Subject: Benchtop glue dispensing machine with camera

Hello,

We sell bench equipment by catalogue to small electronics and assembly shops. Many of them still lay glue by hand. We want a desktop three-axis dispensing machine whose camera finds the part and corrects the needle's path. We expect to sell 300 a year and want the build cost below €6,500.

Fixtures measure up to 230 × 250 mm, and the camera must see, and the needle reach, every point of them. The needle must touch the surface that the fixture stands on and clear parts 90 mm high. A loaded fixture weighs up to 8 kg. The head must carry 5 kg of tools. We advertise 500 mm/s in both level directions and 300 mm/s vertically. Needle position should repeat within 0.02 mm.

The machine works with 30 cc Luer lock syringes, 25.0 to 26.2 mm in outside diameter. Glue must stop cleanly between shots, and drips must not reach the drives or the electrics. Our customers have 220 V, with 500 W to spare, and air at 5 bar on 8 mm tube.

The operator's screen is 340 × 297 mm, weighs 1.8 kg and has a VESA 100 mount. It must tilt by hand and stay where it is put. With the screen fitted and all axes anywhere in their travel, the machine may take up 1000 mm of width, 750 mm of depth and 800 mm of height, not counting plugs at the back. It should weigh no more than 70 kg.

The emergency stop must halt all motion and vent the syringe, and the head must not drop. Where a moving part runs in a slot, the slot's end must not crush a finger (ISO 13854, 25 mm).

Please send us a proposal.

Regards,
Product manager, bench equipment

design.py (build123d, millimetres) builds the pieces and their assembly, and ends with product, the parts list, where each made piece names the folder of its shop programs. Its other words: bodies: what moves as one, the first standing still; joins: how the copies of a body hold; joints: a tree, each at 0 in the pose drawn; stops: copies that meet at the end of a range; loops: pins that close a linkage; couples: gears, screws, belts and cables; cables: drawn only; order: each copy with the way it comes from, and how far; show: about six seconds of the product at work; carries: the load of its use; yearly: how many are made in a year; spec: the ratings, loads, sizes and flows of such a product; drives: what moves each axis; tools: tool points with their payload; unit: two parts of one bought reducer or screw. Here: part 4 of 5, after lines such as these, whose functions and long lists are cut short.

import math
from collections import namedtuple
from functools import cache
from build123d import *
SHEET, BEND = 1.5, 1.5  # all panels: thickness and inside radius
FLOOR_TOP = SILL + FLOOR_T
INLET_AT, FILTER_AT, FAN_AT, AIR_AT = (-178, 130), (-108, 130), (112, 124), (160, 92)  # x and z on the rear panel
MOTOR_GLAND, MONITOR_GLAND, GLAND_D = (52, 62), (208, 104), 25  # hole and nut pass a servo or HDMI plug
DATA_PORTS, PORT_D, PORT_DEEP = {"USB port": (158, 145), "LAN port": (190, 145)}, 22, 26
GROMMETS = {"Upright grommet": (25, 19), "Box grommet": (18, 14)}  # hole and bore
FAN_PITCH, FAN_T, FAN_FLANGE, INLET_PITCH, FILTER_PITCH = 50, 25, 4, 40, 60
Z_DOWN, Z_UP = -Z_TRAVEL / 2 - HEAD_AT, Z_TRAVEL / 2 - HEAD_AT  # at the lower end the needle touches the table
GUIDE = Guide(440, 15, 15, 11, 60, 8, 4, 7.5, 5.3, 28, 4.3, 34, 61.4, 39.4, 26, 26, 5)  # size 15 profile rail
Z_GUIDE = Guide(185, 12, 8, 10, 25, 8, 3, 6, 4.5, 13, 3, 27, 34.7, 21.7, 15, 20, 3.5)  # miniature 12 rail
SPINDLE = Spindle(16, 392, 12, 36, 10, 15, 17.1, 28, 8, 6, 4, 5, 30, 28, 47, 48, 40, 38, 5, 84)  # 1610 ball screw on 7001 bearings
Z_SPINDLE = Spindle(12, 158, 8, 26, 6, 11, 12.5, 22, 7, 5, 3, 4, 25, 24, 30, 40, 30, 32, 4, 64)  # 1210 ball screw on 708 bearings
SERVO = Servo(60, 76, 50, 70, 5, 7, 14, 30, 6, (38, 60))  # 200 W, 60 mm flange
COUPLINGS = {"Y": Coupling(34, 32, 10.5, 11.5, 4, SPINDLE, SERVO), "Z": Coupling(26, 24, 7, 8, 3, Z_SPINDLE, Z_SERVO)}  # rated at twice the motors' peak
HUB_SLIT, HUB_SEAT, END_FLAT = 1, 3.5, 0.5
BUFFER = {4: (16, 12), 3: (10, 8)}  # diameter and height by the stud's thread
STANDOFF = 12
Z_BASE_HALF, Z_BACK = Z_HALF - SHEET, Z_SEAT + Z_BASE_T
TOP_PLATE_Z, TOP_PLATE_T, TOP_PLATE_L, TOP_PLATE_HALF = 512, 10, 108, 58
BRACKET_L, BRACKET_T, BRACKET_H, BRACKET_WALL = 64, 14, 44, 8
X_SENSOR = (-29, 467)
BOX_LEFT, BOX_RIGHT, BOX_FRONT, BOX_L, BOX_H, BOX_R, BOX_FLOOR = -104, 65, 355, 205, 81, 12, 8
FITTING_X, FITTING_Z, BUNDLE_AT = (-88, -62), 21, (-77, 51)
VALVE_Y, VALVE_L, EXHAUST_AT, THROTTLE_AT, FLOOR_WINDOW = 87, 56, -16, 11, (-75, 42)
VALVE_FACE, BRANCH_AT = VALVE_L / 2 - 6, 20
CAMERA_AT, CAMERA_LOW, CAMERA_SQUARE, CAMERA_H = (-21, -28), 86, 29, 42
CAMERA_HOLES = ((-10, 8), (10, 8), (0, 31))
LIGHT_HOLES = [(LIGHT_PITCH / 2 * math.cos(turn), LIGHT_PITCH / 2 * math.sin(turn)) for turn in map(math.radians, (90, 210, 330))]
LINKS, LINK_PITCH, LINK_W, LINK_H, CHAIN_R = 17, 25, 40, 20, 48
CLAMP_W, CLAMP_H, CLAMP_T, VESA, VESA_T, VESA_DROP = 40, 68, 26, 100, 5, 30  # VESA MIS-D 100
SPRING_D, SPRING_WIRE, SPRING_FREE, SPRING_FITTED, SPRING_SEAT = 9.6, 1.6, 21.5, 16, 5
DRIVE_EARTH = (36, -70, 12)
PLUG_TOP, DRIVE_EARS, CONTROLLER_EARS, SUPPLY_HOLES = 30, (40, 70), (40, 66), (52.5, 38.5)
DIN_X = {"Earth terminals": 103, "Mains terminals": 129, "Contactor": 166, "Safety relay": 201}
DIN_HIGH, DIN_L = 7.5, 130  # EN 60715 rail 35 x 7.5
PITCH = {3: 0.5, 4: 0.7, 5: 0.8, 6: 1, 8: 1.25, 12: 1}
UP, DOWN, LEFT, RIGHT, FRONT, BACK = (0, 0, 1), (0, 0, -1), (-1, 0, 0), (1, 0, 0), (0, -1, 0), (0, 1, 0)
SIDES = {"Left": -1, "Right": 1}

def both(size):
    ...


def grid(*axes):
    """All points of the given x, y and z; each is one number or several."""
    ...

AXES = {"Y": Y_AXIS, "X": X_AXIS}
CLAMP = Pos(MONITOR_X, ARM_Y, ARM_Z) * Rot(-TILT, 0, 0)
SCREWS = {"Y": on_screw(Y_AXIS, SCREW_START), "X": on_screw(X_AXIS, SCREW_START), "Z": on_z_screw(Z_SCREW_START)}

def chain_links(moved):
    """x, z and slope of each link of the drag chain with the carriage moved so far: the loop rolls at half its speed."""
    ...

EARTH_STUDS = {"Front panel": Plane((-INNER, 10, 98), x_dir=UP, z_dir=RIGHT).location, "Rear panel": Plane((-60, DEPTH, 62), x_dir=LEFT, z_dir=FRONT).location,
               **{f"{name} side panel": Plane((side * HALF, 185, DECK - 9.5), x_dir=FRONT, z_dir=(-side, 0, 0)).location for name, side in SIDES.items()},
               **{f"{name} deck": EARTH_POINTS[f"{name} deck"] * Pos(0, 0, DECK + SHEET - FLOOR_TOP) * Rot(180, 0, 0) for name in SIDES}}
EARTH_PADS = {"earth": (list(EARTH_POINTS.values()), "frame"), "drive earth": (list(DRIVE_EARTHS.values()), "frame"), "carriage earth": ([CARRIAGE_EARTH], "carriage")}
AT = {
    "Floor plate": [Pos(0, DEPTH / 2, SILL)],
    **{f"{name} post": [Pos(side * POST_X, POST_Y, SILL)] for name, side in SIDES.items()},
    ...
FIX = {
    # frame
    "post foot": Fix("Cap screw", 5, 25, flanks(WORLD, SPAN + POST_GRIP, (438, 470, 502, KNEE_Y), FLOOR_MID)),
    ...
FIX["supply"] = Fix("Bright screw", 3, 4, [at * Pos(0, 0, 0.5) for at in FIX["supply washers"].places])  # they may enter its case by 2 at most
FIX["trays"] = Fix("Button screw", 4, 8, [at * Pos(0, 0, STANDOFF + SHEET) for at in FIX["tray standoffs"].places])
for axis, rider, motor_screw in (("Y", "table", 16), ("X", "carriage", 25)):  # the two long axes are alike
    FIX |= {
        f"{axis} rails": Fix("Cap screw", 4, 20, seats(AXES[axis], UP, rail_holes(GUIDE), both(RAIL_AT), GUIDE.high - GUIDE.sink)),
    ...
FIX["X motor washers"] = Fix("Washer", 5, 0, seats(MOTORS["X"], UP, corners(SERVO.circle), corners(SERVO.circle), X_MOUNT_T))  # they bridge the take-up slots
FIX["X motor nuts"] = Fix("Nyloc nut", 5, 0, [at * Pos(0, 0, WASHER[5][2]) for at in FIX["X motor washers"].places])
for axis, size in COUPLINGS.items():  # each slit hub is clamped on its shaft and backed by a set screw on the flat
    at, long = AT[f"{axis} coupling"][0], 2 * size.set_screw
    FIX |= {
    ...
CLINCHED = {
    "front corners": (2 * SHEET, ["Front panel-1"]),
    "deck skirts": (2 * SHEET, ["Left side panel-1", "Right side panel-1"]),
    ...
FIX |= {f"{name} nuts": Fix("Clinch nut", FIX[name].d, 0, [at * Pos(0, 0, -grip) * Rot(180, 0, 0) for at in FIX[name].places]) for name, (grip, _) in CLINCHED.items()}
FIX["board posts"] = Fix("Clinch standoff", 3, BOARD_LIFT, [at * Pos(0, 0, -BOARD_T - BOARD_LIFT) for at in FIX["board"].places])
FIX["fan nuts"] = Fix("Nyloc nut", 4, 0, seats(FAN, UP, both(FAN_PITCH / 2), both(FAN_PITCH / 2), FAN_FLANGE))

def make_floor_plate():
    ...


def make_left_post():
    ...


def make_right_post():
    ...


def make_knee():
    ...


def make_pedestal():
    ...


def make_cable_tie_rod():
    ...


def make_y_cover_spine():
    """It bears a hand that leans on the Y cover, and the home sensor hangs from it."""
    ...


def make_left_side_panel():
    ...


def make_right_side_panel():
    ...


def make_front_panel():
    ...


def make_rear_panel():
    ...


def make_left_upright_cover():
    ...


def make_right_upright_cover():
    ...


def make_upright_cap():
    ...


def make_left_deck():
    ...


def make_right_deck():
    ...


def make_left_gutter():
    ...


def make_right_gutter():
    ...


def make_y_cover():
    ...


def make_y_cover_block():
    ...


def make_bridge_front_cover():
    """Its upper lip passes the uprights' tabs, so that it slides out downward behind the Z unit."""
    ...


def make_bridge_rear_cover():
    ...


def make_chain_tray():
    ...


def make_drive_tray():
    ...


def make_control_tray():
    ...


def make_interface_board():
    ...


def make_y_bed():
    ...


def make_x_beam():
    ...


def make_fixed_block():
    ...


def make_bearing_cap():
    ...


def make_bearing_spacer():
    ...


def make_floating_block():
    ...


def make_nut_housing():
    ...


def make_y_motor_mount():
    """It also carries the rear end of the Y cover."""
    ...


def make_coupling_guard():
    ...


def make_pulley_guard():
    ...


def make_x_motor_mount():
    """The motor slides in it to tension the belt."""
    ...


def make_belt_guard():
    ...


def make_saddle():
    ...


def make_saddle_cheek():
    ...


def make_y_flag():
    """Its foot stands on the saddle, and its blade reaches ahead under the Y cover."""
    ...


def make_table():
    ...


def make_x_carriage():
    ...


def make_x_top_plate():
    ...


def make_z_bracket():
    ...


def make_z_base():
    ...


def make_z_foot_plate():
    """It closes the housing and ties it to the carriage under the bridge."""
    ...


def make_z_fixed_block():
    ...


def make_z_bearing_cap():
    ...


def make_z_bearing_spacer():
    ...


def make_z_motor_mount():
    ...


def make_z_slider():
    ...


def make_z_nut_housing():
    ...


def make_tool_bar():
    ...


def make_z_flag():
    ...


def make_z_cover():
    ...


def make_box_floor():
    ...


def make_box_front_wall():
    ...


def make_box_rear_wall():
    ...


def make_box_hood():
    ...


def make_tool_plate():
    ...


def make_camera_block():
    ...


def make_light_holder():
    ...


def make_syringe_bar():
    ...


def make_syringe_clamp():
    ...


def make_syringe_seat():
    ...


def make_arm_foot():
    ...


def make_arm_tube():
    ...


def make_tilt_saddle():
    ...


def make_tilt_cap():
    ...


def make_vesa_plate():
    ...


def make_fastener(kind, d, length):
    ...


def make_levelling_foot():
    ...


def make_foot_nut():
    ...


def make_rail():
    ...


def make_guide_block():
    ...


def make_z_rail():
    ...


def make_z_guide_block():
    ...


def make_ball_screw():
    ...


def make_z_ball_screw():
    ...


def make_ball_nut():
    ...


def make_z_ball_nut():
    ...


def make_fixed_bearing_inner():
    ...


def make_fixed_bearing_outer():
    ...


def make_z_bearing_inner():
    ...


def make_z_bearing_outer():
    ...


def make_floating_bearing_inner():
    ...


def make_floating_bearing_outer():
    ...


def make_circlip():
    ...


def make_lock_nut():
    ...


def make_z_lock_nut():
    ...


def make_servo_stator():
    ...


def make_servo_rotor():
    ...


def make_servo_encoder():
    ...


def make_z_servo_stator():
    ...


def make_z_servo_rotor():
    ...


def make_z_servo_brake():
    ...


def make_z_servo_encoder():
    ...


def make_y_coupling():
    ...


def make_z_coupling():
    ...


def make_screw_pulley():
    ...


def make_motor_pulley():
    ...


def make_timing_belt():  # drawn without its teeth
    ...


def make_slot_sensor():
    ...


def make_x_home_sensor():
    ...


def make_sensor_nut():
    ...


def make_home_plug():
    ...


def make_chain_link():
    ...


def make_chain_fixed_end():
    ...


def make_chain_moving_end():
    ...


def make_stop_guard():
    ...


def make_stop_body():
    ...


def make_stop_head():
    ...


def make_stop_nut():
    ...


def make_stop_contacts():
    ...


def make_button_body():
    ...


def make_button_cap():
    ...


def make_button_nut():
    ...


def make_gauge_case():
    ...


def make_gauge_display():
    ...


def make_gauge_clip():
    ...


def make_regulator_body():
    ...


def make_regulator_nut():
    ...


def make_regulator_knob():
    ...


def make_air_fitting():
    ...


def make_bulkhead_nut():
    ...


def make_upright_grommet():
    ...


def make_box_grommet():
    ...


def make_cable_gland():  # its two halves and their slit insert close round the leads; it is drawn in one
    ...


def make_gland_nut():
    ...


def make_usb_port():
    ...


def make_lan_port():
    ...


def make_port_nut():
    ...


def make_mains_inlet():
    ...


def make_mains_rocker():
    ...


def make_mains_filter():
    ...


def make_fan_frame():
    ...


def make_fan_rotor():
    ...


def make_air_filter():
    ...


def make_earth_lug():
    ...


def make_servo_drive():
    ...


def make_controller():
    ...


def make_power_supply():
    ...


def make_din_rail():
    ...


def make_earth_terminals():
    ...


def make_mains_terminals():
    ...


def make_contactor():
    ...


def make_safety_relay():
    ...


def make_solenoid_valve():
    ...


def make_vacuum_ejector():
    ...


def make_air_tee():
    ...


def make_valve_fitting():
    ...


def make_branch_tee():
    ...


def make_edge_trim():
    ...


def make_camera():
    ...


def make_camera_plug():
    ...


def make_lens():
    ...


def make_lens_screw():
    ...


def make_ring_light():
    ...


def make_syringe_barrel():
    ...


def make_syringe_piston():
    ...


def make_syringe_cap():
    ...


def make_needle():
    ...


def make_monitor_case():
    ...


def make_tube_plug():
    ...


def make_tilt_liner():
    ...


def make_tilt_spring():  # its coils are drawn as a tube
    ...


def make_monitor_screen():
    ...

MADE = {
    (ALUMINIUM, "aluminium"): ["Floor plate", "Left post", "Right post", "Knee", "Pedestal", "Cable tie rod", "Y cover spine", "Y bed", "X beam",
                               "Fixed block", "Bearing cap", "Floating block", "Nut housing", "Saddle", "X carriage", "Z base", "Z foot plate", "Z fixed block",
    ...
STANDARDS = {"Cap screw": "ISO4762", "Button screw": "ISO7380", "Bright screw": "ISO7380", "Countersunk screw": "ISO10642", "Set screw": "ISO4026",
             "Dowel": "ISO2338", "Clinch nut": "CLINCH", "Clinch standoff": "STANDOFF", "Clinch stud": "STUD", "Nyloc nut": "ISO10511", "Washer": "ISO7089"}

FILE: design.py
def thread(male, d, start, end, pitch=None):
    start, end = [(0, 0, p) if isinstance(p, (int, float)) else p for p in (start, end)]
    return {"male": male, "d": d, "pitch": pitch or PITCH[d], "from": list(start), "to": list(end)}


def bought(name, material, finish, grams, *threads):
    return {"bought": name, "material": material, "finish": finish, "grams": grams, **({"threads": list(threads)} if threads else {})}


def block_threads(guide):
    return [thread(False, guide.screw, (x, y, z), (x, y, z - guide.deep)) for x, y, z in grid(both(guide.along / 2), both(guide.across / 2), guide.top)]


def journal_thread(spindle):
    return thread(True, spindle.journal, -spindle.journal_l, 2 - 2 * spindle.bearing_w - spindle.spacer, 1)


def hub_threads(size):
    r, shafts = size.d / 2, {size.hub: size.spindle.end, -size.hub: size.servo.shaft}
    return ([thread(False, size.set_screw, (0, r, z), (0, shaft / 2, z)) for z, shaft in shafts.items()]
            + [thread(False, 3, (size.clamp, -HUB_SLIT / 2, z), (size.clamp, -8, z)) for z in shafts])


def size_of(fix):
    return f"{'' if fix.kind == 'Dowel' else 'M'}{fix.d}" + (f"x{fix.length}" if fix.length else "")


def piece_of(fix):
    return f"{fix.kind} {size_of(fix)}"


def fastener_entry(fix):
    stud = thread(True, fix.d, 0, -fix.length)
    if fix.kind == "Standoff":
        return bought("male-female hexagon standoff M4 x 12 + 8, 7 across flats, brass", "brass", "brass", 4, stud, thread(False, 4, STANDOFF, STANDOFF - 8))
    if fix.kind == "Buffer":
        pad, high = BUFFER[fix.d]
        return bought(f"urethane stop buffer {pad} x {high}, 90 Shore A, on an M{fix.d} stud", "urethane on steel", "#d8a020 plastic", {3: 1.5, 4: 5}[fix.d], stud)
    if fix.kind == "Earth screw":
        return bought("socket cap screw M4 x 10 with captive spring washer, zinc plated", "zinc steel", "zinc steel", 2, stud)
    if fix.kind == "Toothed washer":
        return bought("serrated lock washer M4, DIN 6798 A, 4.3 x 8 x 0.5", "zinc steel", "zinc steel", 0.12)
    if fix.kind == "Thumb screw":
        return bought("knurled thumb screw M3 x 10, with collar, head 9 x 6.5", "stainless steel 304", "stainless steel", 3, stud)
    dark = fix.kind in ("Cap screw", "Button screw", "Set screw")
    return {"bought": f"{STANDARDS[fix.kind]} {size_of(fix)}", "finish": "blackened steel" if dark else "stainless steel"}


PLANNED = {"Z bracket": {"threads": [thread(False, 12, *grid(X_SENSOR[0], X_SENSOR[1] - Z_BACK, (BRACKET_T, 0)))]}}
RAIL_15, RAIL_12 = "profile rail and carriage 15, standard, 440 long, 11.4 kN", "profile rail and carriage miniature 12, standard, 185 long, 2.84 kN"
SCREW_16, SCREW_12 = f"ball screw and nut 16 x 10, thread {SPINDLE.thread} long, 10.8 kN", f"ball screw and nut 12 x 10, thread {Z_SPINDLE.thread} long, 3.8 kN"
MOTOR_200 = "AC servo motor 220 V 200 W, 0.64 N m, 3000 rpm, with 17-bit encoder"
MOTOR_100 = "AC servo motor 220 V 100 W, 0.32 N m, 3000 rpm, with 17-bit encoder and 24 V spring brake"
BEARING_7001, BEARING_708 = "angular contact ball bearing 7001, 12 x 28 x 8, matched", "angular contact ball bearing 708, 8 x 22 x 7, matched"
DRAG_CHAIN, STOP_BUTTON = "drag chain 16 x 31, pitch 25, R48, opening links, end brackets with cable-tie combs", "low-profile emergency stop switch 22 mm, 30 mm head, twist release, 2 NC, 250 V 6 A"
PUSH_BUTTON, GAUGE = "stainless push button switch 19 mm, momentary, flush, changeover, 24 V 5 A", "digital pressure gauge and switch 0 to 1 MPa, 24 V, with panel clip"
REGULATOR, INLET_UNIT = "panel air regulator 0.02 to 0.7 MPa, relieving, 4 mm push-in", "IEC appliance inlet with switch and fuse, C14, 10 A, screwed"
FAN_UNIT, LENS_UNIT = "ball-bearing fan 60 x 60 x 25, 24 V 2 W", "C-mount lens 25 mm f/2.8 with lock screws"
SYRINGE_SET, SCREEN = "dispensing syringe set 30 cc: barrel, piston, air cap and 18 G Luer needle", "LCD monitor 16 inch, 24 V 15 W, VESA 100"
GLAND = "split cable gland M25 x 1.5 for two ready-plugged cables of 5 to 6 mm, with lock nut"
BOUGHT = {
    "Levelling foot": bought("levelling foot, fixed base M8 x 26, base 40 with rubber sole, 120 kg", "zinc steel", "zinc steel", 70, thread(True, 8, 18, FLOOR_TOP + 2)),
    "Foot nut": {"bought": "ISO4035 M8"},
    "Rail": bought(RAIL_15, "bearing steel", "ground steel", 638),
    "Guide block": bought(RAIL_15, "bearing steel", "ground steel", 180, *block_threads(GUIDE)),
    "Z rail": bought(RAIL_12, "bearing steel", "ground steel", 120),
    "Z guide block": bought(RAIL_12, "bearing steel", "ground steel", 34, *block_threads(Z_GUIDE)),
    "Ball screw": bought(SCREW_16, "bearing steel", "bright steel", 613, journal_thread(SPINDLE)),
    "Ball nut": bought(SCREW_16, "bearing steel", "grey steel", 241),
    "Z ball screw": bought(SCREW_12, "bearing steel", "bright steel", 142, journal_thread(Z_SPINDLE)),
    "Z ball nut": bought(SCREW_12, "bearing steel", "grey steel", 140),
    "Fixed bearing inner": bought(BEARING_7001, "bearing steel", "ground steel", 7),
    "Fixed bearing outer": bought(BEARING_7001, "bearing steel", "ground steel", 16),
    "Z bearing inner": bought(BEARING_708, "bearing steel", "ground steel", 4),
    "Z bearing outer": bought(BEARING_708, "bearing steel", "ground steel", 9),
    "Floating bearing inner": {"bought": "BEARING 6000"},
    "Floating bearing outer": {"bought": "BEARING 6000"},
    "Circlip": bought("shaft circlip DIN 471 10 x 1, groove 9.6 x 1.1", "spring steel", "blackened steel", 0.43) | {"flexible": True},
    "Lock nut": bought("self-locking bearing nut M12 x 1", "steel", "blackened steel", 12, thread(False, 12, -8, 0, 1)),
    "Z lock nut": bought("self-locking bearing nut M8 x 1", "steel", "blackened steel", 6, thread(False, 8, -6, 0, 1)),
    "Servo stator": bought(MOTOR_200, "aluminium and steel", "black paint", 560),
    "Servo rotor": bought(MOTOR_200, "steel", "bright steel", 250),
    "Servo encoder": bought(MOTOR_200, "pbt", "black plastic", 70),
    "Z servo stator": bought(MOTOR_100, "aluminium and steel", "black paint", 300),
    "Z servo rotor": bought(MOTOR_100, "steel", "bright steel", 115),
    "Z servo brake": bought(MOTOR_100, "steel", "grey steel", 170),
    "Z servo encoder": bought(MOTOR_100, "pbt", "black plastic", 40),
    "Y coupling": bought("disc coupling 34 x 32 with clamp hubs, bores 10 and 14, 4 N m", "aluminium", "aluminium", 65, *hub_threads(COUPLINGS["Y"])),
    "Z coupling": bought("disc coupling 26 x 24 with clamp hubs, bores 6 and 8, 2 N m", "aluminium", "aluminium", 29, *hub_threads(COUPLINGS["Z"])),
    "Screw pulley": bought("timing pulley HTD 5M, 20 teeth, 9 mm belt, bore 10", "aluminium", "aluminium", 24, thread(False, 4, (0, 13, 0), (0, 5, 0))),
    "Motor pulley": bought("timing pulley HTD 5M, 20 teeth, 9 mm belt, bore 14", "aluminium", "aluminium", 21, thread(False, 4, (0, 13, 0), (0, 7, 0))),
    "Timing belt": bought("timing belt round-tooth 5 mm, 9 wide, endless, 280 long, 56 teeth", "rubber", "black rubber", 10),
    "Slot sensor": bought("photoelectric slot sensor 5 mm, 24 V PNP, with socket", "pbt", "black plastic", 3),
    "X home sensor": bought("inductive proximity sensor M12, flush, range 4, 24 V PNP", "pbt", "black plastic", 12, thread(True, 12, -BRACKET_T - TOP_PLATE_T, 16)),
    "Sensor nut": bought("hex lock nut M12x1, 15 across flats, 2.5 high", "brass", "blackened steel", 2, thread(False, 12, 0, 2.5)),
    "Home plug": bought("low-profile nylon snap plug for a 22 mm hole, head 26 x 1.2, panel to 1.6", "pa66", "white plastic", 0.9),
    "Chain fixed end": bought(DRAG_CHAIN, "pa6", "black plastic", 5),
    "Chain link": bought(DRAG_CHAIN, "pa6", "black plastic", 7),
    "Chain moving end": bought(DRAG_CHAIN, "pa6", "black plastic", 5),
    "Stop guard": bought("guard collar 50 mm for a 22 mm panel hole", "pc", "#f0cc28 plastic", 14),
    "Stop body": bought(STOP_BUTTON, "pa6", "black plastic", 14, thread(True, 22, -13, -0.5, 1.5)),
    "Stop head": bought(STOP_BUTTON, "pa6", "red plastic", 9),
    "Stop nut": bought(STOP_BUTTON, "pa6", "grey plastic", 4, thread(False, 22, -SHEET - 6, -SHEET, 1.5)),
    "Stop contacts": bought(STOP_BUTTON, "pa6", "grey plastic", 28),
    "Button body": bought(PUSH_BUTTON, "stainless steel 304", "stainless steel", 21.6, thread(True, 19, 0, -16, 1)),
    "Button cap": bought(PUSH_BUTTON, "stainless steel 304", "stainless steel", 3.6),
    "Button nut": bought(PUSH_BUTTON, "nickel brass", "nickel", 4.2, thread(False, 19, -SHEET, -SHEET - 3, 1)),
    "Gauge case": bought(GAUGE, "pbt", "#f0eee8 plastic", 38),
    "Gauge display": bought(GAUGE, "glass", "#181a1c plastic", 1),
    "Gauge clip": bought(GAUGE, "pom", "grey plastic", 5),
    "Regulator body": bought(REGULATOR, "aluminium", "aluminium", 85, thread(True, 16, -SHEET, 11, 1)),
    "Regulator nut": bought(REGULATOR, "nickel brass", "nickel", 6, thread(False, 16, 0, 5, 1)),
    "Regulator knob": bought(REGULATOR, "pom", "#dcdcdc plastic", 9),
    "Mains inlet": bought(INLET_UNIT, "pa6", "black plastic", 28),
    "Mains rocker": bought(INLET_UNIT, "pc", "red plastic", 1.5),
    "Mains filter": bought("mains EMC filter 250 V 6 A", "steel", "zinc steel", 110, *[thread(False, 3, (x, 0, 0), (x, 0, 3)) for x in both(FILTER_PITCH / 2)]),
    "Fan frame": bought(FAN_UNIT, "pbt, glass-filled", "black plastic", 37.7),
    "Fan rotor": bought(FAN_UNIT, "pbt, glass-filled", "dark grey plastic", 26),
    "Air filter": bought("air filter 5 micron with shut-off and bulkhead outlet, 10 bar", "aluminium", "aluminium", 120, thread(True, 12, -14, 0)),
    "Bulkhead nut": bought("hex lock nut M12x1, 15 across flats, 2.5 high", "brass", "nickel", 2, thread(False, 12, 0, 2.5)),
    **{name: bought(f"split rubber grommet for a {hole} mm hole, {hole} x {inner}, 1.5 mm panel", "rubber", "black rubber", 2) | {"flexible": True} for name, (hole, inner) in GROMMETS.items()},
    "USB port": bought("panel coupler 22 mm with two USB-A sockets and lead", "pa6", "black plastic", 18, thread(True, PORT_D, 0, -12, 1)),
    "LAN port": bought("panel coupler 22 mm with RJ45 socket, Cat 6", "pa6", "black plastic", 16, thread(True, PORT_D, 0, -12, 1)),
    "Port nut": bought("ring nut M22 x 1", "pa6", "black plastic", 2, thread(False, PORT_D, -SHEET, -SHEET - 5, 1)),
    "Cable gland": bought(GLAND, "pa6", "black plastic", 11, thread(True, GLAND_D, 0, -9, 1.5)),
    "Gland nut": bought(GLAND, "pa6", "black plastic", 2, thread(False, GLAND_D, -SHEET, -SHEET - 5, 1.5)),
    "Tube plug": bought("ribbed rubber end plug for a 30 mm bore, head 38", "rubber", "black rubber", 6),
    "Tilt liner": bought("self-adhesive nylon wear tape 15 x 0.5, 56 long", "pa6", "white plastic", 0.5),
    "Tilt spring": bought(f"compression spring DIN 2098, wire {SPRING_WIRE}, outer {SPRING_D}, free length {SPRING_FREE}, 5.5 active coils, ground ends, 23.7 N/mm",
                          "spring steel", "bright steel", 3),
    "Edge trim": bought("self-gripping rubber edge clip strip for 1.5 mm sheet, 85 long", "rubber", "black rubber", 2) | {"flexible": True},
    "Earth lug": bought("earth ring terminal M4, crimped, 1.5 mm2", "copper", "tin", 1),
    "Servo drive": bought("AC servo drive 220 V 200 W, 1.6 A, 5.8 A peak, EtherCAT, two-channel STO, separate logic supply", "aluminium and pc", "dark grey plastic", 750,
                          thread(False, 4, DRIVE_EARTH, (*DRIVE_EARTH[:2], 0))),
    "Controller": bought("vision and motion controller 24 V 15 W, EtherCAT, GigE with PoE, LAN, two USB, HDMI", "aluminium", "#c8ccd0 paint", 800),
    "Power supply": bought("enclosed power supply 24 V 108 W, 4.5 A, 129 x 97 x 30", "aluminium", "aluminium", 340,
                           *[thread(False, 3, (x, y, 0), (x, y, z)) for x, y, z in grid(both(SUPPLY_HOLES[0]), both(SUPPLY_HOLES[1]), 2)]),
    "DIN rail": bought(f"DIN rail 35 x 7.5, {DIN_L} long", "zinc steel", "zinc steel", 46),
    "Earth terminals": bought("DIN earth terminal block, eight bridged PE clamps, 2.5 mm2", "copper and pa6", "green plastic", 60),
    "Mains terminals": bought("DIN terminal block L and N, 250 V 16 A", "pa6", "grey plastic", 55),
    "Contactor": bought("contactor 3 pole 250 V 9 A, with NC mirror contact, coil 24 V 3 W", "pa6", "#d8d8d0 plastic", 220),
    "Safety relay": bought("two-channel safety relay 24 V 2 W, three contacts 6 A and a signal contact, with feedback loop", "pa6", "#f0cc28 plastic", 160),
    "Air fitting": bought("push-in pneumatic bulkhead fitting M12 x 1, self-sealing, 4 mm tube, 10 bar", "nickel brass", "nickel", 32, thread(True, 12, -16, 0)),
    "Solenoid valve": bought("pneumatic solenoid valve 3/2, direct acting, 4 mm push-in inlet, M5 outlet, 24 V DC 3 W, closed at rest", "aluminium", "aluminium", 70,
                             thread(False, 5, (0, EXHAUST_AT, 26), (0, EXHAUST_AT, 20)), thread(False, 5, *grid(0, (-VALVE_FACE, 6 - VALVE_FACE), FITTING_Z - BOX_FLOOR))),
    "Vacuum ejector": bought("suck-back vacuum ejector M5, nozzle 0.5, with throttle", "aluminium", "nickel", 12, thread(True, 5, 0, -5)),
    "Air tee": bought("push-in pneumatic union tee, 4 mm tube, 10 bar, with two screw holes", "pbt", "black plastic", 7),
    "Branch tee": bought("push-in pneumatic swivel run tee M5, 4 mm tube, 10 bar", "pbt", "black plastic", 6, thread(True, 5, 0, -4)),
    "Valve fitting": bought("push-in pneumatic straight fitting M5, 4 mm tube, 10 bar", "nickel brass", "nickel", 5, thread(True, 5, 0, -4)),
    "Camera": bought("GigE camera 5 megapixel, 29 x 29 x 42, C-mount, PoE 3 W", "aluminium", "#2c2d30 paint", 80, thread(False, 25.4, 0, 5, 0.794),
                     *[thread(False, 3, (x, CAMERA_SQUARE / 2, z), (x, CAMERA_SQUARE / 2 - 5, z)) for x, z in CAMERA_HOLES], thread(True, 12, CAMERA_H, CAMERA_H + 8)),
    "Camera plug": bought("M12 X-coded cable plug", "nickel brass", "nickel", 25, thread(False, 12, 1, 8)),
    "Lens": bought(LENS_UNIT, "aluminium and glass", "black paint", 130, thread(True, 25.4, 0, 4, 0.794)),
    "Lens screw": bought(LENS_UNIT, "stainless steel 304", "stainless steel", 1),
    "Ring light": bought("LED ring light 54 mm, 24 V 4 W", "aluminium", "black paint", 60, *[thread(False, 3, (x, y, 0), (x, y, -8)) for x, y in LIGHT_HOLES]),
    "Syringe barrel": bought(SYRINGE_SET, "PP", "#e8ecf2 plastic", 9),
    "Syringe piston": bought(SYRINGE_SET, "PP", "white plastic", 1.5),
    "Syringe cap": bought(SYRINGE_SET, "acetal", "#f2a83a plastic", 12),
    "Needle": bought(SYRINGE_SET, "stainless steel 304", "stainless steel", 0.5),
    "Monitor case": bought(SCREEN, "ABS", "#28292b plastic", 1100, *[thread(False, 4, (x, y, 0), (x, y, z)) for x, y, z in grid(both(VESA / 2), both(VESA / 2), 8)]),
    "Monitor screen": bought(SCREEN, "glass", "#121418 plastic", 700),
}


def fasteners(piece):
    """All copies of one size of fastener; a dowel's place is its middle."""
    return [at * Pos(0, 0, -fix.length / 2 * (fix.kind == "Dowel")) * make_fastener(*fix[:3]) for fix in FIX.values() if piece_of(fix) == piece for at in fix.places]


SET, counted = {}, {}  # the copies of each set of fasteners
for name, fix in FIX.items():
    first = counted.get(piece_of(fix), 0)
    counted[piece_of(fix)] = first + len(fix.places)
    SET[name] = [f"{piece_of(fix)}-{first + k + 1}" for k in range(len(fix.places))]


def copies(*pieces):
    """A piece's name stands for all its copies."""
    return [copy for piece in pieces for copy in ([f"{piece}-{k + 1}" for k in range(len(AT[piece]))] if piece in AT else [piece])]


def share(name, k, parts):
    each = len(SET[name]) // parts
    return SET[name][k * each:(k + 1) * each]


def lugs(name):
    """The lugs on one set of earth pads; those on the panels' studs come first."""
    owners = [*EARTH_STUDS, *[owner for owner, (pads, _) in EARTH_PADS.items() for _ in pads]]
    return [lug for lug, owner in zip(copies("Earth lug"), owners) if owner == name]


RIDERS = {
    "table": ["Saddle", "Saddle cheek", "Table", "Y flag", "Nut housing-1", "Ball nut-1", *copies("Guide block")[:4]],
    "Y screw": ["Ball screw-1", "Fixed bearing inner-1", "Fixed bearing inner-2", "Bearing spacer-1", "Lock nut-1", "Floating bearing inner-1", "Circlip-1", "Y coupling", "Servo rotor-1"],
    "carriage": ["X carriage", "Nut housing-2", "Ball nut-2", *copies("Guide block")[4:], "X top plate", "Z bracket", "X home sensor", "Sensor nut", "Z base", "Z foot plate",
                 "Z rail", "Z fixed block", "Z bearing cap", "Z bearing outer", "Z motor mount", "Z servo stator", "Z servo brake", "Z servo encoder", "Slot sensor-2", "Z cover",
                 "Box floor", "Box front wall", "Box rear wall", "Box hood", "Air fitting", "Bulkhead nut-2", "Bulkhead nut-3", "Box grommet", "Solenoid valve", "Vacuum ejector",
                 "Branch tee", "Valve fitting", "Edge trim", "Chain moving end", *lugs("carriage earth")],
    "X screw": ["Ball screw-2", "Fixed bearing inner-3", "Fixed bearing inner-4", "Bearing spacer-2", "Lock nut-2", "Floating bearing inner-2", "Circlip-2", "Screw pulley"],
    "X rotor": ["Servo rotor-2", "Motor pulley"],
    "head": ["Z slider", "Z guide block", "Z nut housing", "Z ball nut", "Tool bar", "Z flag", "Tool plate", "Camera block", "Camera", "Camera plug", "Lens", "Lens screw",
             "Light holder", "Ring light", "Syringe bar", "Syringe clamp", "Syringe seat", "Syringe barrel", "Syringe piston", "Syringe cap", "Needle"],
    "Z screw": ["Z ball screw", "Z bearing inner", "Z bearing spacer", "Z lock nut", "Z coupling", "Z servo rotor"],
    "monitor": ["Tilt saddle", "Tilt cap", "Tilt liner", "Tilt spring", "VESA plate", "Monitor case", "Monitor screen"],
    "stop head": ["Stop head"], "rocker": ["Mains rocker"], "fan": ["Fan rotor"],
    **{f"button {k}": [cap] for k, cap in enumerate(copies("Button cap"), 1)},
    **{f"knob {k}": [knob] for k, knob in enumerate(copies("Regulator knob"), 1)},
    **{f"link {k}": [f"Chain link-{k}"] for k in range(1, LINKS - 1)},
}
PRESSED = {  # dowels and clinch parts, and the pieces that keep them
    "post dowels": ["Floor plate-1"], "pedestal dowels": ["Floor plate-1"], "bed dowels": copies("Pedestal"), "beam dowels": ["X beam-1"],
    "Y support dowels": ["Y bed-1"], "Y mount dowels": ["Y bed-1"], "X support dowels": ["X beam-1"], "X mount dowels": ["X beam-1"], "cheek dowels": ["Saddle-1"],
    "bracket dowels": ["X carriage-1"], "Z base dowels": ["Z bracket-1"], "Z block dowels": ["Z base-1"], "Z mount dowels": ["Z base-1"],
    "tool dowels": copies("Tool bar"), "bar dowels": copies("Tool bar"), "camera dowels": ["Camera block-1"], "board posts": ["Control tray-1"], "earth studs": copies(*EARTH_STUDS),
    **{f"{name} nuts": sheets for name, (_, sheets) in CLINCHED.items()},
}


# ================================================================ Order of assembly
def put(way, travel, *pieces):
    return [{"put": copies(*pieces), "from": [round(v, 5) for v in way], "travel": travel}]


def drive_in(*sets, part=(0, 1), clear=6):
    """Each fastener comes in along its own axis, from so far clear of its hole."""
    steps = []
    for name in sets:
        ways = {}
        for copy, at in zip(SET[name], FIX[name].places):
            if copy in share(name, *part):
                ways.setdefault(tuple(round(v, 5) for v in at.z_axis.direction), []).append(copy)
        steps += [step for way, some in ways.items() for step in put(way, FIX[name].length + clear, *some)]
    return steps


def group(name, way, travel, steps):
    """Built aside, then put in as one."""
    return [{"group": name, "steps": steps}] + put(way, travel, f"@{name}")


def screw_set(axis, n):
    """A long ball screw with its nut housing and both bearing blocks."""
    far = SCREWS[axis].z_axis.direction
    bearings = [step for k in (2 * n - 1, 2 * n) for step in put(-far, 30, f"Fixed bearing inner-{k}", f"Fixed bearing outer-{k}")]
    return (put(UP, 50, f"Ball screw-{n}", f"Ball nut-{n}") + put(far, 260, f"Nut housing-{n}") + drive_in(f"{axis} nut")
            + group(f"{axis} fixed support", -far, 70, put(UP, 50, f"Fixed block-{n}") + bearings + put(-far, 20, f"Bearing cap-{n}") + drive_in(f"{axis} cap", f"{axis} near buffer"))
            + put(-far, 50, f"Bearing spacer-{n}") + put(-far, 40, f"Lock nut-{n}")
            + put(far, 20, f"Floating bearing inner-{n}", f"Floating bearing outer-{n}") + put(far, 10, f"Circlip-{n}")
            + put(far, 30, f"Floating block-{n}") + drive_in(f"{axis} far buffer"))


def long_axis(axis, n, bed, *first):
    out = AXES[axis].z_axis.direction
    rails = [step for k in (2 * n - 1, 2 * n) for step in put(out, 40, f"Rail-{k}")]
    along = AXES[axis].x_axis.direction
    blocks = [step for k in (1, 2) for step in put(along, 330, f"Guide block-{4 * n - 4 + k}", f"Guide block-{4 * n - 2 + k}")]
    return (put(UP, 50, bed) + drive_in(f"{axis} support dowels", f"{axis} mount dowels") + list(first) + rails + drive_in(f"{axis} rails") + blocks
            + group(f"{axis} screw set", out, 70, screw_set(axis, n)) + drive_in(f"{axis} supports"))


def with_nuts(sheet, way, travel, *more):
    """A sheet gets its clinch nuts, and what else is listed, before it goes on."""
    nuts = [step for name, (_, sheets) in CLINCHED.items() if sheet in sheets for step in drive_in(f"{name} nuts", part=(sheets.index(sheet), len(sheets)))]
    return group(f"{sheet.lower()} fitted", way, travel, put(UP, 50, sheet) + nuts + [step for steps in more for step in steps])


def earthing(panel):
    """The stud, lug and nut that bond a panel."""
    k, way = list(EARTH_STUDS).index(panel), EARTH_STUDS[panel].z_axis.direction
    return put(-way, 15, SET["earth studs"][k]) + put(way, 12, *lugs(panel)) + drive_in("earth nuts", part=(k, len(EARTH_STUDS)), clear=12)


def bonding(name):
    return drive_in(f"{name} washers") + put(UP, 10, *lugs(name)) + drive_in(name)


def upright(side, *more):
    """A post with its cover goes onto the floor plate's dowels from the side."""
    k, out = list(SIDES).index(side), Vector(SIDES[side], 0, 0)
    cover = with_nuts(f"{side} upright cover-1", -out, 30, *more, put(out, 50, f"Cable tie rod-{k + 1}"), drive_in("tie rods", part=(k, 2)))
    return (group(f"{side.lower()} upright", out, 90, put(UP, 50, f"{side} post") + cover + drive_in("upright fronts", "upright backs", part=(k, 2)))
            + drive_in("post foot", part=(k, 2)))


CONTROLS = (earthing("Front panel") + put(FRONT, 20, "Stop guard") + put(FRONT, 60, "Stop body", "Stop head") + put(BACK, 20, "Stop nut") + put(BACK, 60, "Stop contacts")
            + [step for k in (1, 2, 3, 4) for step in put(FRONT, 50, f"Button body-{k}", f"Button cap-{k}")] + put(BACK, 50, "Button nut")
            + [step for k in (1, 2) for step in put(FRONT, 50, f"Gauge case-{k}", f"Gauge display-{k}")] + put(BACK, 50, "Gauge clip")
            + put(BACK, 50, "Regulator body") + put(FRONT, 30, "Regulator nut") + put(FRONT, 20, "Regulator knob") + put(UP, 20, "Y cover block") + drive_in("cover block"))
REAR_PARTS = (put(BACK, 40, "Mains inlet", "Mains rocker") + drive_in("inlet") + put(FRONT, 30, "Mains filter") + drive_in("filter")
              + put(FRONT, 30, "Fan frame", "Fan rotor") + drive_in("fan")
              + [{"put": [nut], "path": [[0, -8, 0], [math.copysign(15, at.position.X - FAN_AT[0]), 0, 0]]} for nut, at in zip(SET["fan nuts"], FIX["fan nuts"].places)]
              + put(BACK, 30, "Air filter") + put(FRONT, 20, "Bulkhead nut-1") + put(BACK, 20, "Cable gland") + put(FRONT, 20, "Gland nut")
              + put(BACK, 35, *DATA_PORTS) + put(FRONT, 35, "Port nut") + earthing("Rear panel"))
Z_DRIVE = (put(UP, 50, "Z ball screw", "Z ball nut") + put(DOWN, 100, "Z nut housing") + drive_in("Z nut")
           + group("Z fixed support", UP, 50, put(UP, 50, "Z fixed block") + [step for k in (1, 2) for step in put(UP, 30, f"Z bearing inner-{k}", f"Z bearing outer-{k}")]
                   + put(UP, 20, "Z bearing cap") + drive_in("Z cap"))
           + put(UP, 40, "Z bearing spacer") + put(UP, 30, "Z lock nut") + put(UP, 20, "Z coupling") + put(BACK, 30, "Z slider") + drive_in("Z housing")
           + [step for k, bar in enumerate(copies("Tool bar")) for step in group(f"bar {k + 1}", FRONT, 50, put(UP, 50, bar) + drive_in("bar dowels", "tool dowels", part=(k, 2)))]
           + drive_in("tool bars") + put(LEFT, 20, "Z flag") + drive_in("Z flag"))
Z_UNIT = (put(UP, 50, "Z base") + drive_in("Z block dowels", "Z mount dowels") + put(FRONT, 30, "Z rail") + drive_in("Z rails")
          + put(DOWN, 150, "Z guide block-2", "Z guide block-4") + put(DOWN, 110, "Z guide block-1", "Z guide block-3")
          + group("Z drive", FRONT, 40, Z_DRIVE) + drive_in("Z fixed block", "Z blocks")
          + group("Z mount", FRONT, 70, put(UP, 50, "Z motor mount") + put(DOWN, 20, "Slot sensor-2") + drive_in("Z sensor", "Z upper buffers")) + drive_in("Z mount")
          + put(UP, 70, "Z servo stator", "Z servo rotor", "Z servo brake", "Z servo encoder") + drive_in("Z motor", "Z hub clamps", "Z coupling"))
X_UNIT = (long_axis("X", 2, "X beam", *put(BACK, 20, "X motor mount"), *drive_in("X mount", clear=40)) + drive_in("beam dowels", "bridge standoffs")
          + put(LEFT, 30, "Screw pulley") + drive_in("screw pulley") + put(LEFT, 30, "Timing belt")
          + put(FRONT, 50, "Pulley guard") + drive_in("pulley guard") + put(FRONT, 30, "X carriage") + drive_in("X blocks", "X housing", "bracket dowels"))
BEHIND = CLAMP.y_axis.direction
LINERS = {"Tilt saddle-1": copies("Tilt liner")[:2], "Tilt cap-1": copies("Tilt liner")[2:]}
ORDER = (
    put(UP, 50, "Floor plate") + drive_in("post dowels", "pedestal dowels", "tray standoffs")
    + [step for k in (1, 2, 3, 4) for step in group(f"foot {k}", DOWN, 20, put(UP, 50, f"Levelling foot-{k}") + put(UP, 25, f"Foot nut-{k}"))]
    + put(UP, 30, "Pedestal") + drive_in("pedestals", "bed dowels") + bonding("earth")
    + put(UP, 20, "Air tee") + drive_in("base tee")
    + with_nuts("Drive tray-1", UP, 60, put(UP, 30, "Servo drive"), drive_in("drives"), bonding("drive earth"))
    + with_nuts("Control tray-1", UP, 60, drive_in("board posts"), put(UP, 30, "Controller", "Power supply", "DIN rail", "Interface board"),
                drive_in("controller", "supply washers", "supply", "DIN rail", "board"), put(UP, 30, *DIN_X))
    + drive_in("trays") + put(UP, 40, "Left gutter", "Right gutter") + drive_in("gutters")
    + group("Y axis", UP, 100, long_axis("Y", 1, "Y bed") + put(BACK, 50, "Y coupling") + put(BACK, 20, "Y motor mount") + drive_in("Y mount")
            + put(BACK, 50, "Servo stator-1", "Servo rotor-1", "Servo encoder-1") + drive_in("Y motor", "Y hub clamps", "Y coupling")
            + put(UP, 50, "Coupling guard") + drive_in("coupling guard"))
    + drive_in("bed", clear=60) + group("saddle", UP, 80, put(UP, 50, "Saddle") + drive_in("cheek dowels") + put(UP, 10, "Y flag") + drive_in("Y flag"))
    + drive_in("Y blocks", "Y housing") + put(UP, 30, "Saddle cheek") + drive_in("cheeks")
    + upright("Left", put(RIGHT, 10, "Upright grommet"))
    + [{"group": "X axis", "steps": X_UNIT}, {"put": ["@X axis"], "path": [[20, 0, 0], [0, 0, 150]]}] + drive_in("beam ends", part=(0, 2))
    + upright("Right") + drive_in("beam ends", part=(1, 2)) + put(BACK, 40, "Knee") + drive_in("knee ends", "knee feet")
    + with_nuts("Left side panel-1", LEFT, 30, earthing("Left side panel")) + with_nuts("Right side panel-1", RIGHT, 30, earthing("Right side panel")) + drive_in("sides", "left shoulder", "sills")
    + with_nuts("Front panel-1", FRONT, 80, CONTROLS) + drive_in("front corners") + with_nuts("Rear panel-1", BACK, 110, REAR_PARTS) + drive_in("rear panel")
    + group("cover spine", UP, 30, put(UP, 50, "Y cover spine") + put(DOWN, 20, "Slot sensor-1") + drive_in("Y sensor")) + drive_in("spine") + put(UP, 30, "Y cover") + drive_in("Y cover") + put(UP, 30, "Table") + drive_in("table")
    + with_nuts("Upright cap-1", UP, 20) + with_nuts("Upright cap-2", UP, 20) + drive_in("caps")
    + put(BACK, 170, "Bridge rear cover") + drive_in("bridge top", "bridge back") + put(UP, 10, "Home plug")
    + group("X motor", RIGHT, 50, put(UP, 50, "Servo stator-2", "Servo rotor-2", "Servo encoder-2") + put(LEFT, 30, "Motor pulley") + drive_in("motor pulley"))
    + drive_in("X motor", clear=SERVO.length) + drive_in("X motor washers", "X motor nuts", clear=10) + put(BACK, 100, "Belt guard") + drive_in("guard")
    + with_nuts("Chain tray-1", BACK, 50) + drive_in("chain tray") + put(UP, 20, "Chain fixed end") + drive_in("chain fixed")
    + put(UP, 30, "X top plate") + put(UP, 30, "Z bracket") + drive_in("bracket front", "bracket rear", "Z base dowels")
    + group("Z unit", FRONT, 40, Z_UNIT) + drive_in("Z base")
    + put(UP, 40, "X home sensor") + put(UP, 40, "Sensor nut") + put(FRONT, 90, "Z cover") + drive_in("Z cover")
    + put(UP, 80, "Box floor") + drive_in("box floor") + put(UP, 30, "Solenoid valve") + drive_in("valves") + put(UP, 20, "Vacuum ejector")
    + put(FRONT, 20, "Branch tee", "Valve fitting") + bonding("carriage earth")
    + put(DOWN, 20, "Chain moving end") + drive_in("chain moving") + [{"put": [link], "in_place": "opened"} for link in copies("Chain link")]  # bought as one length and clipped to its ends
    + group("box front", FRONT, 60, put(UP, 50, "Box front wall") + put(FRONT, 30, "Air fitting", "Box grommet") + put(BACK, 30, "Bulkhead nut-2", "Bulkhead nut-3"))
    + put(BACK, 20, "Box rear wall") + drive_in("box front", "box rear")
    + group("hood", UP, 90, put(UP, 50, "Box hood") + put(DOWN, 45, "Edge trim")) + drive_in("hood")
    + group("tool plate", FRONT, 30, put(UP, 50, "Tool plate") + put(FRONT, 20, "Light holder") + drive_in("light holder") + put(DOWN, 30, "Ring light") + drive_in("light")
            + group("syringe holder", FRONT, 70, put(UP, 50, "Syringe bar") + put(UP, 20, "Syringe clamp") + put(DOWN, 20, "Syringe seat") + drive_in("syringe clamp", "syringe seat"))
            + drive_in("syringe bar"))
    + drive_in("tool plate")
    + group("camera", FRONT, 70, put(UP, 50, "Camera block") + drive_in("camera dowels") + put(FRONT, 20, "Camera") + drive_in("camera")
            + put(DOWN, 20, "Lens", "Lens screw") + put(UP, 20, "Camera plug"))
    + drive_in("camera block") + put(UP, 140, "Syringe barrel", "Syringe piston", "Syringe cap", "Needle") + drive_in("upper thumb", "lower thumb")
    + group("monitor arm", RIGHT, 30, put(UP, 50, "Arm foot") + put(RIGHT, 20, "Arm tube")) + drive_in("arm")
    + group("monitor", RIGHT, 220, put(UP, 50, "Tilt saddle") + put(BEHIND, 30, *LINERS["Tilt saddle-1"]) + put(-BEHIND, 20, "VESA plate") + drive_in("VESA plate")
            + put(-BEHIND, 20, "Monitor case", "Monitor screen") + drive_in("monitor")
            + group("lined cap", BEHIND, 20, put(UP, 50, "Tilt cap") + put(-BEHIND, 30, *LINERS["Tilt cap-1"])))
    + put(BEHIND, 30, "Tilt spring") + drive_in("tilt clamp", "tilt stop") + put(RIGHT, 20, "Tube plug")
    # the covers that come off for service go on last
    + [{"put": ["Bridge front cover-1"], "path": [[0, -2.8, 0], [0, 0, -150], [0, -30, 0], [-520, 0, 0]]}] + drive_in("bridge front")
    + group("Z foot", DOWN, 20, put(UP, 50, "Z foot plate") + drive_in("Z lower buffers")) + drive_in("Z foot")
    + [step for name in ("Left deck", "Right deck")
       for step in ({"group": name.lower(), "steps": put(UP, 50, name) + earthing(name)}, {"put": [f"@{name.lower()}"], "path": [[0, 0, 11], [0, -620, 0]]})]
    + drive_in("deck skirts", "deck rear")
)


# ================================================================ Motion
def joint(name, kind, on, moves, at, axis, limits=None, **more):
    return {"name": name, "type": kind, "on": on, "moves": moves, "at": [round(v, 4) for v in at.position], "axis": [round(v, 6) for v in axis],
            **({"range": list(limits)} if limits else {}), **more}


def chain_bends(moved):
    slopes = [slope for _, _, slope in chain_links(moved)]
    return {k: slopes[k] - slopes[k - 1] for k in range(1, LINKS - 1)}


def glide(start, end, seconds):
    """A straight move of X, Y and Z, in steps over which the drag chain rolls on."""
    count = max(math.ceil(abs(end[0] - start[0]) / LINK_PITCH), 1)
    steps = []
    for step in range(1, count + 1):
        x, y, z = [round(a + (b - a) * step / count, 2) for a, b in zip(start, end)]
        rolled = {f"chain {k}": round(bend - chain_bends(0)[k], 3) for k, bend in chain_bends(x).items() if 1 < k < LINKS - 2}
        steps.append({"move": {"X": x, "Y": y, "Z": z, **rolled}, "seconds": round(seconds / count, 3), "steady": count > 1})
    return steps


Z_GLUE = Z_DOWN + 2
CYCLE = [((0, 0, 0), 0), ((0, 0, Z_UP), 0.3), ((-80, 220, Z_UP), 0.8), ((125, 30, Z_UP), 0.9), ((85, 20, Z_GLUE), 0.5),
         ((85, 240, Z_GLUE), 0.8), ((-115, 240, Z_GLUE), 0.8), ((-115, 20, Z_GLUE), 0.8), ((85, 20, Z_GLUE), 0.8), ((0, 0, 0), 0.6)]

if __name__ == "__main__":
    assembly = Compound(children=[
        AT["Floor plate"][0] * make_floor_plate(),  # Floor plate-1
        AT["Left post"][0] * make_left_post(),  # Left post-1
        AT["Right post"][0] * make_right_post(),  # Right post-1
        *[at * piece for piece in [make_knee()] for at in AT["Knee"]],  # Knee
        AT["Left side panel"][0] * make_left_side_panel(),  # Left side panel-1
        AT["Right side panel"][0] * make_right_side_panel(),  # Right side panel-1
        AT["Left upright cover"][0] * make_left_upright_cover(),  # Left upright cover-1
        AT["Right upright cover"][0] * make_right_upright_cover(),  # Right upright cover-1
        AT["Left deck"][0] * make_left_deck(),  # Left deck-1
        AT["Right deck"][0] * make_right_deck(),  # Right deck-1
        *[at * piece for piece in [make_upright_cap()] for at in AT["Upright cap"]],  # Upright cap
        *[at * piece for piece in [make_cable_tie_rod()] for at in AT["Cable tie rod"]],  # Cable tie rod
        AT["Front panel"][0] * make_front_panel(),  # Front panel-1
        AT["Rear panel"][0] * make_rear_panel(),  # Rear panel-1
        AT["Bridge front cover"][0] * make_bridge_front_cover(),  # Bridge front cover-1
        AT["Bridge rear cover"][0] * make_bridge_rear_cover(),  # Bridge rear cover-1
        AT["Chain tray"][0] * make_chain_tray(),  # Chain tray-1
        AT["Y cover"][0] * make_y_cover(),  # Y cover-1
        AT["Y cover block"][0] * make_y_cover_block(),  # Y cover block-1
        AT["Y cover spine"][0] * make_y_cover_spine(),  # Y cover spine-1
        AT["Left gutter"][0] * make_left_gutter(),  # Left gutter-1
        AT["Right gutter"][0] * make_right_gutter(),  # Right gutter-1
        AT["Drive tray"][0] * make_drive_tray(),  # Drive tray-1
        AT["Control tray"][0] * make_control_tray(),  # Control tray-1
        AT["Interface board"][0] * make_interface_board(),  # Interface board-1
        *[at * piece for piece in [make_pedestal()] for at in AT["Pedestal"]],  # Pedestal
        AT["Y bed"][0] * make_y_bed(),  # Y bed-1
        AT["X beam"][0] * make_x_beam(),  # X beam-1
        *[at * piece for piece in [make_fixed_block()] for at in AT["Fixed block"]],  # Fixed block
        *[at * piece for piece in [make_bearing_cap()] for at in AT["Bearing cap"]],  # Bearing cap
        *[at * piece for piece in [make_bearing_spacer()] for at in AT["Bearing spacer"]],  # Bearing spacer
        *[at * piece for piece in [make_floating_block()] for at in AT["Floating block"]],  # Floating block
        *[at * piece for piece in [make_nut_housing()] for at in AT["Nut housing"]],  # Nut housing
        AT["Y motor mount"][0] * make_y_motor_mount(),  # Y motor mount-1
        AT["Coupling guard"][0] * make_coupling_guard(),  # Coupling guard-1
        AT["Pulley guard"][0] * make_pulley_guard(),  # Pulley guard-1
        AT["X motor mount"][0] * make_x_motor_mount(),  # X motor mount-1
        AT["Belt guard"][0] * make_belt_guard(),  # Belt guard-1
        AT["Saddle"][0] * make_saddle(),  # Saddle-1
        *[at * piece for piece in [make_saddle_cheek()] for at in AT["Saddle cheek"]],  # Saddle cheek
        AT["Y flag"][0] * make_y_flag(),  # Y flag-1
        AT["Table"][0] * make_table(),  # Table-1
        AT["X carriage"][0] * make_x_carriage(),  # X carriage-1
        AT["X top plate"][0] * make_x_top_plate(),  # X top plate-1
        AT["Z bracket"][0] * make_z_bracket(),  # Z bracket-1
        AT["Z base"][0] * make_z_base(),  # Z base-1
        AT["Z foot plate"][0] * make_z_foot_plate(),  # Z foot plate-1
        AT["Z fixed block"][0] * make_z_fixed_block(),  # Z fixed block-1
        AT["Z bearing cap"][0] * make_z_bearing_cap(),  # Z bearing cap-1
        AT["Z bearing spacer"][0] * make_z_bearing_spacer(),  # Z bearing spacer-1
        AT["Z motor mount"][0] * make_z_motor_mount(),  # Z motor mount-1
        AT["Z cover"][0] * make_z_cover(),  # Z cover-1
        AT["Z slider"][0] * make_z_slider(),  # Z slider-1
        AT["Z nut housing"][0] * make_z_nut_housing(),  # Z nut housing-1
        *[at * piece for piece in [make_tool_bar()] for at in AT["Tool bar"]],  # Tool bar
        AT["Z flag"][0] * make_z_flag(),  # Z flag-1
        AT["Box floor"][0] * make_box_floor(),  # Box floor-1
        AT["Box front wall"][0] * make_box_front_wall(),  # Box front wall-1

        AT["Box rear wall"][0] * make_box_rear_wall(),  # Box rear wall-1
        AT["Box hood"][0] * make_box_hood(),  # Box hood-1
        AT["Tool plate"][0] * make_tool_plate(),  # Tool plate-1
        AT["Camera block"][0] * make_camera_block(),  # Camera block-1
        AT["Light holder"][0] * make_light_holder(),  # Light holder-1
        AT["Syringe bar"][0] * make_syringe_bar(),  # Syringe bar-1
        AT["Syringe clamp"][0] * make_syringe_clamp(),  # Syringe clamp-1
        AT["Syringe seat"][0] * make_syringe_seat(),  # Syringe seat-1
        AT["Arm foot"][0] * make_arm_foot(),  # Arm foot-1
        AT["Arm tube"][0] * make_arm_tube(),  # Arm tube-1
        AT["Tilt saddle"][0] * make_tilt_saddle(),  # Tilt saddle-1
        AT["Tilt cap"][0] * make_tilt_cap(),  # Tilt cap-1
        AT["VESA plate"][0] * make_vesa_plate(),  # VESA plate-1
        *[at * piece for piece in [make_levelling_foot()] for at in AT["Levelling foot"]],  # Levelling foot
        *[at * piece for piece in [make_foot_nut()] for at in AT["Foot nut"]],  # Foot nut
        *[at * piece for piece in [make_rail()] for at in AT["Rail"]],  # Rail
        *[at * piece for piece in [make_guide_block()] for at in AT["Guide block"]],  # Guide block
        *[at * piece for piece in [make_z_rail()] for at in AT["Z rail"]],  # Z rail
        *[at * piece for piece in [make_z_guide_block()] for at in AT["Z guide block"]],  # Z guide block
        *[at * piece for piece in [make_ball_screw()] for at in AT["Ball screw"]],  # Ball screw
        *[at * piece for piece in [make_ball_nut()] for at in AT["Ball nut"]],  # Ball nut
        AT["Z ball screw"][0] * make_z_ball_screw(),  # Z ball screw-1
        AT["Z ball nut"][0] * make_z_ball_nut(),  # Z ball nut-1
        *[at * piece for piece in [make_fixed_bearing_inner()] for at in AT["Fixed bearing inner"]],  # Fixed bearing inner
        *[at * piece for piece in [make_fixed_bearing_outer()] for at in AT["Fixed bearing outer"]],  # Fixed bearing outer
        *[at * piece for piece in [make_z_bearing_inner()] for at in AT["Z bearing inner"]],  # Z bearing inner
        *[at * piece for piece in [make_z_bearing_outer()] for at in AT["Z bearing outer"]],  # Z bearing outer
        *[at * piece for piece in [make_floating_bearing_inner()] for at in AT["Floating bearing inner"]],  # Floating bearing inner
        *[at * piece for piece in [make_floating_bearing_outer()] for at in AT["Floating bearing outer"]],  # Floating bearing outer
        *[at * piece for piece in [make_circlip()] for at in AT["Circlip"]],  # Circlip
        *[at * piece for piece in [make_lock_nut()] for at in AT["Lock nut"]],  # Lock nut
        AT["Z lock nut"][0] * make_z_lock_nut(),  # Z lock nut-1
        *[at * piece for piece in [make_servo_stator()] for at in AT["Servo stator"]],  # Servo stator
        *[at * piece for piece in [make_servo_rotor()] for at in AT["Servo rotor"]],  # Servo rotor
        AT["Z servo stator"][0] * make_z_servo_stator(),  # Z servo stator-1
        AT["Z servo rotor"][0] * make_z_servo_rotor(),  # Z servo rotor-1
        AT["Z servo brake"][0] * make_z_servo_brake(),  # Z servo brake-1
        *[at * piece for piece in [make_servo_encoder()] for at in AT["Servo encoder"]],  # Servo encoder
        AT["Z servo encoder"][0] * make_z_servo_encoder(),  # Z servo encoder-1
        AT["Y coupling"][0] * make_y_coupling(),  # Y coupling-1
        AT["Z coupling"][0] * make_z_coupling(),  # Z coupling-1
        AT["Screw pulley"][0] * make_screw_pulley(),  # Screw pulley-1
        AT["Motor pulley"][0] * make_motor_pulley(),  # Motor pulley-1
        AT["Timing belt"][0] * make_timing_belt(),  # Timing belt-1
        *[at * piece for piece in [make_slot_sensor()] for at in AT["Slot sensor"]],  # Slot sensor
        AT["X home sensor"][0] * make_x_home_sensor(),  # X home sensor-1
        AT["Sensor nut"][0] * make_sensor_nut(),  # Sensor nut-1
        AT["Home plug"][0] * make_home_plug(),  # Home plug-1
        AT["Chain fixed end"][0] * make_chain_fixed_end(),  # Chain fixed end-1
        *[at * piece for piece in [make_chain_link()] for at in AT["Chain link"]],  # Chain link
        AT["Chain moving end"][0] * make_chain_moving_end(),  # Chain moving end-1
        AT["Stop guard"][0] * make_stop_guard(),  # Stop guard-1
        AT["Stop body"][0] * make_stop_body(),  # Stop body-1
        AT["Stop head"][0] * make_stop_head(),  # Stop head-1
        AT["Stop nut"][0] * make_stop_nut(),  # Stop nut-1
        AT["Stop contacts"][0] * make_stop_contacts(),  # Stop contacts-1
        *[at * piece for piece in [make_button_body()] for at in AT["Button body"]],  # Button body
        *[at * piece for piece in [make_button_cap()] for at in AT["Button cap"]],  # Button cap
        *[at * piece for piece in [make_button_nut()] for at in AT["Button nut"]],  # Button nut
        *[at * piece for piece in [make_gauge_case()] for at in AT["Gauge case"]],  # Gauge case
        *[at * piece for piece in [make_gauge_display()] for at in AT["Gauge display"]],  # Gauge display
        *[at * piece for piece in [make_gauge_clip()] for at in AT["Gauge clip"]],  # Gauge clip
        *[at * piece for piece in [make_regulator_body()] for at in AT["Regulator body"]],  # Regulator body
        *[at * piece for piece in [make_regulator_nut()] for at in AT["Regulator nut"]],  # Regulator nut
        *[at * piece for piece in [make_regulator_knob()] for at in AT["Regulator knob"]],  # Regulator knob
        AT["Mains inlet"][0] * make_mains_inlet(),  # Mains inlet-1
        AT["Mains rocker"][0] * make_mains_rocker(),  # Mains rocker-1
        AT["Mains filter"][0] * make_mains_filter(),  # Mains filter-1
        AT["Fan frame"][0] * make_fan_frame(),  # Fan frame-1
        AT["Fan rotor"][0] * make_fan_rotor(),  # Fan rotor-1
        AT["Air filter"][0] * make_air_filter(),  # Air filter-1
        *[at * piece for piece in [make_bulkhead_nut()] for at in AT["Bulkhead nut"]],  # Bulkhead nut
        AT["Upright grommet"][0] * make_upright_grommet(),  # Upright grommet-1
        AT["Box grommet"][0] * make_box_grommet(),  # Box grommet-1
        AT["USB port"][0] * make_usb_port(),  # USB port-1
        AT["LAN port"][0] * make_lan_port(),  # LAN port-1
        *[at * piece for piece in [make_port_nut()] for at in AT["Port nut"]],  # Port nut
        AT["Edge trim"][0] * make_edge_trim(),  # Edge trim-1
        *[at * piece for piece in [make_cable_gland()] for at in AT["Cable gland"]],  # Cable gland
        *[at * piece for piece in [make_gland_nut()] for at in AT["Gland nut"]],  # Gland nut
        *[at * piece for piece in [make_earth_lug()] for at in AT["Earth lug"]],  # Earth lug
        AT["Tube plug"][0] * make_tube_plug(),  # Tube plug-1
        *[at * piece for piece in [make_tilt_liner()] for at in AT["Tilt liner"]],  # Tilt liner
        *[at * piece for piece in [make_tilt_spring()] for at in AT["Tilt spring"]],  # Tilt spring
        *[at * piece for piece in [make_servo_drive()] for at in AT["Servo drive"]],  # Servo drive
        AT["Controller"][0] * make_controller(),  # Controller-1
        AT["Power supply"][0] * make_power_supply(),  # Power supply-1
        AT["DIN rail"][0] * make_din_rail(),  # DIN rail-1
        AT["Earth terminals"][0] * make_earth_terminals(),  # Earth terminals-1
        AT["Mains terminals"][0] * make_mains_terminals(),  # Mains terminals-1
        AT["Contactor"][0] * make_contactor(),  # Contactor-1
        AT["Safety relay"][0] * make_safety_relay(),  # Safety relay-1
        *[at * piece for piece in [make_air_fitting()] for at in AT["Air fitting"]],  # Air fitting
        AT["Air tee"][0] * make_air_tee(),  # Air tee-1
        AT["Branch tee"][0] * make_branch_tee(),  # Branch tee-1
        AT["Valve fitting"][0] * make_valve_fitting(),  # Valve fitting-1
        *[at * piece for piece in [make_solenoid_valve()] for at in AT["Solenoid valve"]],  # Solenoid valve
        AT["Vacuum ejector"][0] * make_vacuum_ejector(),  # Vacuum ejector-1
        AT["Camera"][0] * make_camera(),  # Camera-1
        AT["Camera plug"][0] * make_camera_plug(),  # Camera plug-1
        AT["Lens"][0] * make_lens(),  # Lens-1
        *[at * piece for piece in [make_lens_screw()] for at in AT["Lens screw"]],  # Lens screw
        AT["Ring light"][0] * make_ring_light(),  # Ring light-1
        AT["Syringe barrel"][0] * make_syringe_barrel(),  # Syringe barrel-1
        AT["Syringe piston"][0] * make_syringe_piston(),  # Syringe piston-1
        AT["Syringe cap"][0] * make_syringe_cap(),  # Syringe cap-1
        AT["Needle"][0] * make_needle(),  # Needle-1
        AT["Monitor case"][0] * make_monitor_case(),  # Monitor case-1
        AT["Monitor screen"][0] * make_monitor_screen(),  # Monitor screen-1
        *fasteners("Bright screw M3x4"),  # Bright screw M3x4
        *fasteners("Bright screw M3x6"),  # Bright screw M3x6
        *fasteners("Buffer M3x5"),  # Buffer M3x5
        *fasteners("Buffer M4x6"),  # Buffer M4x6
        *fasteners("Button screw M3x8"),  # Button screw M3x8
        *fasteners("Button screw M4x8"),  # Button screw M4x8
        *fasteners("Button screw M4x10"),  # Button screw M4x10
        *fasteners("Button screw M4x12"),  # Button screw M4x12
        *fasteners("Cap screw M3x8"),  # Cap screw M3x8
        *fasteners("Cap screw M3x10"),  # Cap screw M3x10
        *fasteners("Cap screw M3x12"),  # Cap screw M3x12
        *fasteners("Cap screw M4x6"),  # Cap screw M4x6
        *fasteners("Cap screw M4x12"),  # Cap screw M4x12
        *fasteners("Cap screw M4x16"),  # Cap screw M4x16
        *fasteners("Cap screw M4x20"),  # Cap screw M4x20
        *fasteners("Cap screw M4x30"),  # Cap screw M4x30
        *fasteners("Cap screw M5x16"),  # Cap screw M5x16
        *fasteners("Cap screw M5x20"),  # Cap screw M5x20
        *fasteners("Cap screw M5x25"),  # Cap screw M5x25
        *fasteners("Cap screw M5x30"),  # Cap screw M5x30
        *fasteners("Cap screw M5x35"),  # Cap screw M5x35
        *fasteners("Cap screw M6x20"),  # Cap screw M6x20
        *fasteners("Cap screw M6x25"),  # Cap screw M6x25
        *fasteners("Cap screw M8x25"),  # Cap screw M8x25
        *fasteners("Clinch nut M3"),  # Clinch nut M3
        *fasteners("Clinch nut M4"),  # Clinch nut M4
        *fasteners("Clinch standoff M3x8"),  # Clinch standoff M3x8
        *fasteners("Clinch stud M4x10"),  # Clinch stud M4x10
        *fasteners("Countersunk screw M3x8"),  # Countersunk screw M3x8
        *fasteners("Countersunk screw M4x16"),  # Countersunk screw M4x16
        *fasteners("Dowel 3x8"),  # Dowel 3x8
        *fasteners("Dowel 3x20"),  # Dowel 3x20
        *fasteners("Dowel 5x12"),  # Dowel 5x12
        *fasteners("Earth screw M4x10"),  # Earth screw M4x10
        *fasteners("Nyloc nut M4"),  # Nyloc nut M4
        *fasteners("Nyloc nut M5"),  # Nyloc nut M5
        *fasteners("Set screw M3x6"),  # Set screw M3x6
        *fasteners("Set screw M4x6"),  # Set screw M4x6
        *fasteners("Set screw M4x8"),  # Set screw M4x8
        *fasteners("Standoff M4x8"),  # Standoff M4x8
        *fasteners("Thumb screw M3x10"),  # Thumb screw M3x10
        *fasteners("Toothed washer M4"),  # Toothed washer M4
        *fasteners("Washer M3"),  # Washer M3
        *fasteners("Washer M5"),  # Washer M5
    ])

product = {
    "name": "Desktop vision glue dispenser",
    "yearly": 300,
    "pieces": {
        **{name: {"folder": name.lower().replace(" ", "_"), "material": material, "finish": finish, **PLANNED.get(name, {})}
           for (material, finish), names in MADE.items() for name in names},
        **BOUGHT,
        **{piece_of(fix): fastener_entry(fix) for fix in FIX.values()},
    },
    "bodies": {"frame": ["Floor plate-1"],
               **{body: copies(*pieces) + [copy for name, fix in FIX.items() if fix.body == body for copy in SET[name]] for body, pieces in RIDERS.items()}},
    "joins": [
        *[[copy, keeper, "press"] for name, keepers in PRESSED.items() for k, keeper in enumerate(keepers) for copy in share(name, k, len(keepers))],  # sheet flows into a clinch part's undercut
        *[[f"Floating bearing inner-{k}", f"Ball screw-{k}", "press"] for k in (1, 2)],  # the journal is ground k5 and drawn at its nominal size
        *[[f"Circlip-{k}", f"Ball screw-{k}", "snap"] for k in (1, 2)],
        *[["Y coupling-1", shaft, "clamp"] for shaft in ("Ball screw-1", "Servo rotor-1")],
        *[["Z coupling-1", shaft, "clamp"] for shaft in ("Z ball screw-1", "Z servo rotor-1")],
        *[[f"{name}-1", "DIN rail-1", "snap"] for name in DIN_X],
        *[[grommet, sheet, "snap"] for grommet, sheet in zip(copies(*GROMMETS), ("Left upright cover-1", "Box front wall-1"))],
        ["Home plug-1", "Bridge rear cover-1", "snap"],
        ["Edge trim-1", "Box hood-1", "clamp"],
        *[[display, case, "glue"] for display, case in zip(copies("Gauge display"), copies("Gauge case"))],  # the window is sealed in by the gauge's maker
        ["Tube plug-1", "Arm tube-1", "press"],
        *[[liner, half, "glue"] for half, liners in LINERS.items() for liner in liners],
        ["Arm tube-1", "Arm foot-1", "weld"],  # MIG fillet all round
    ],
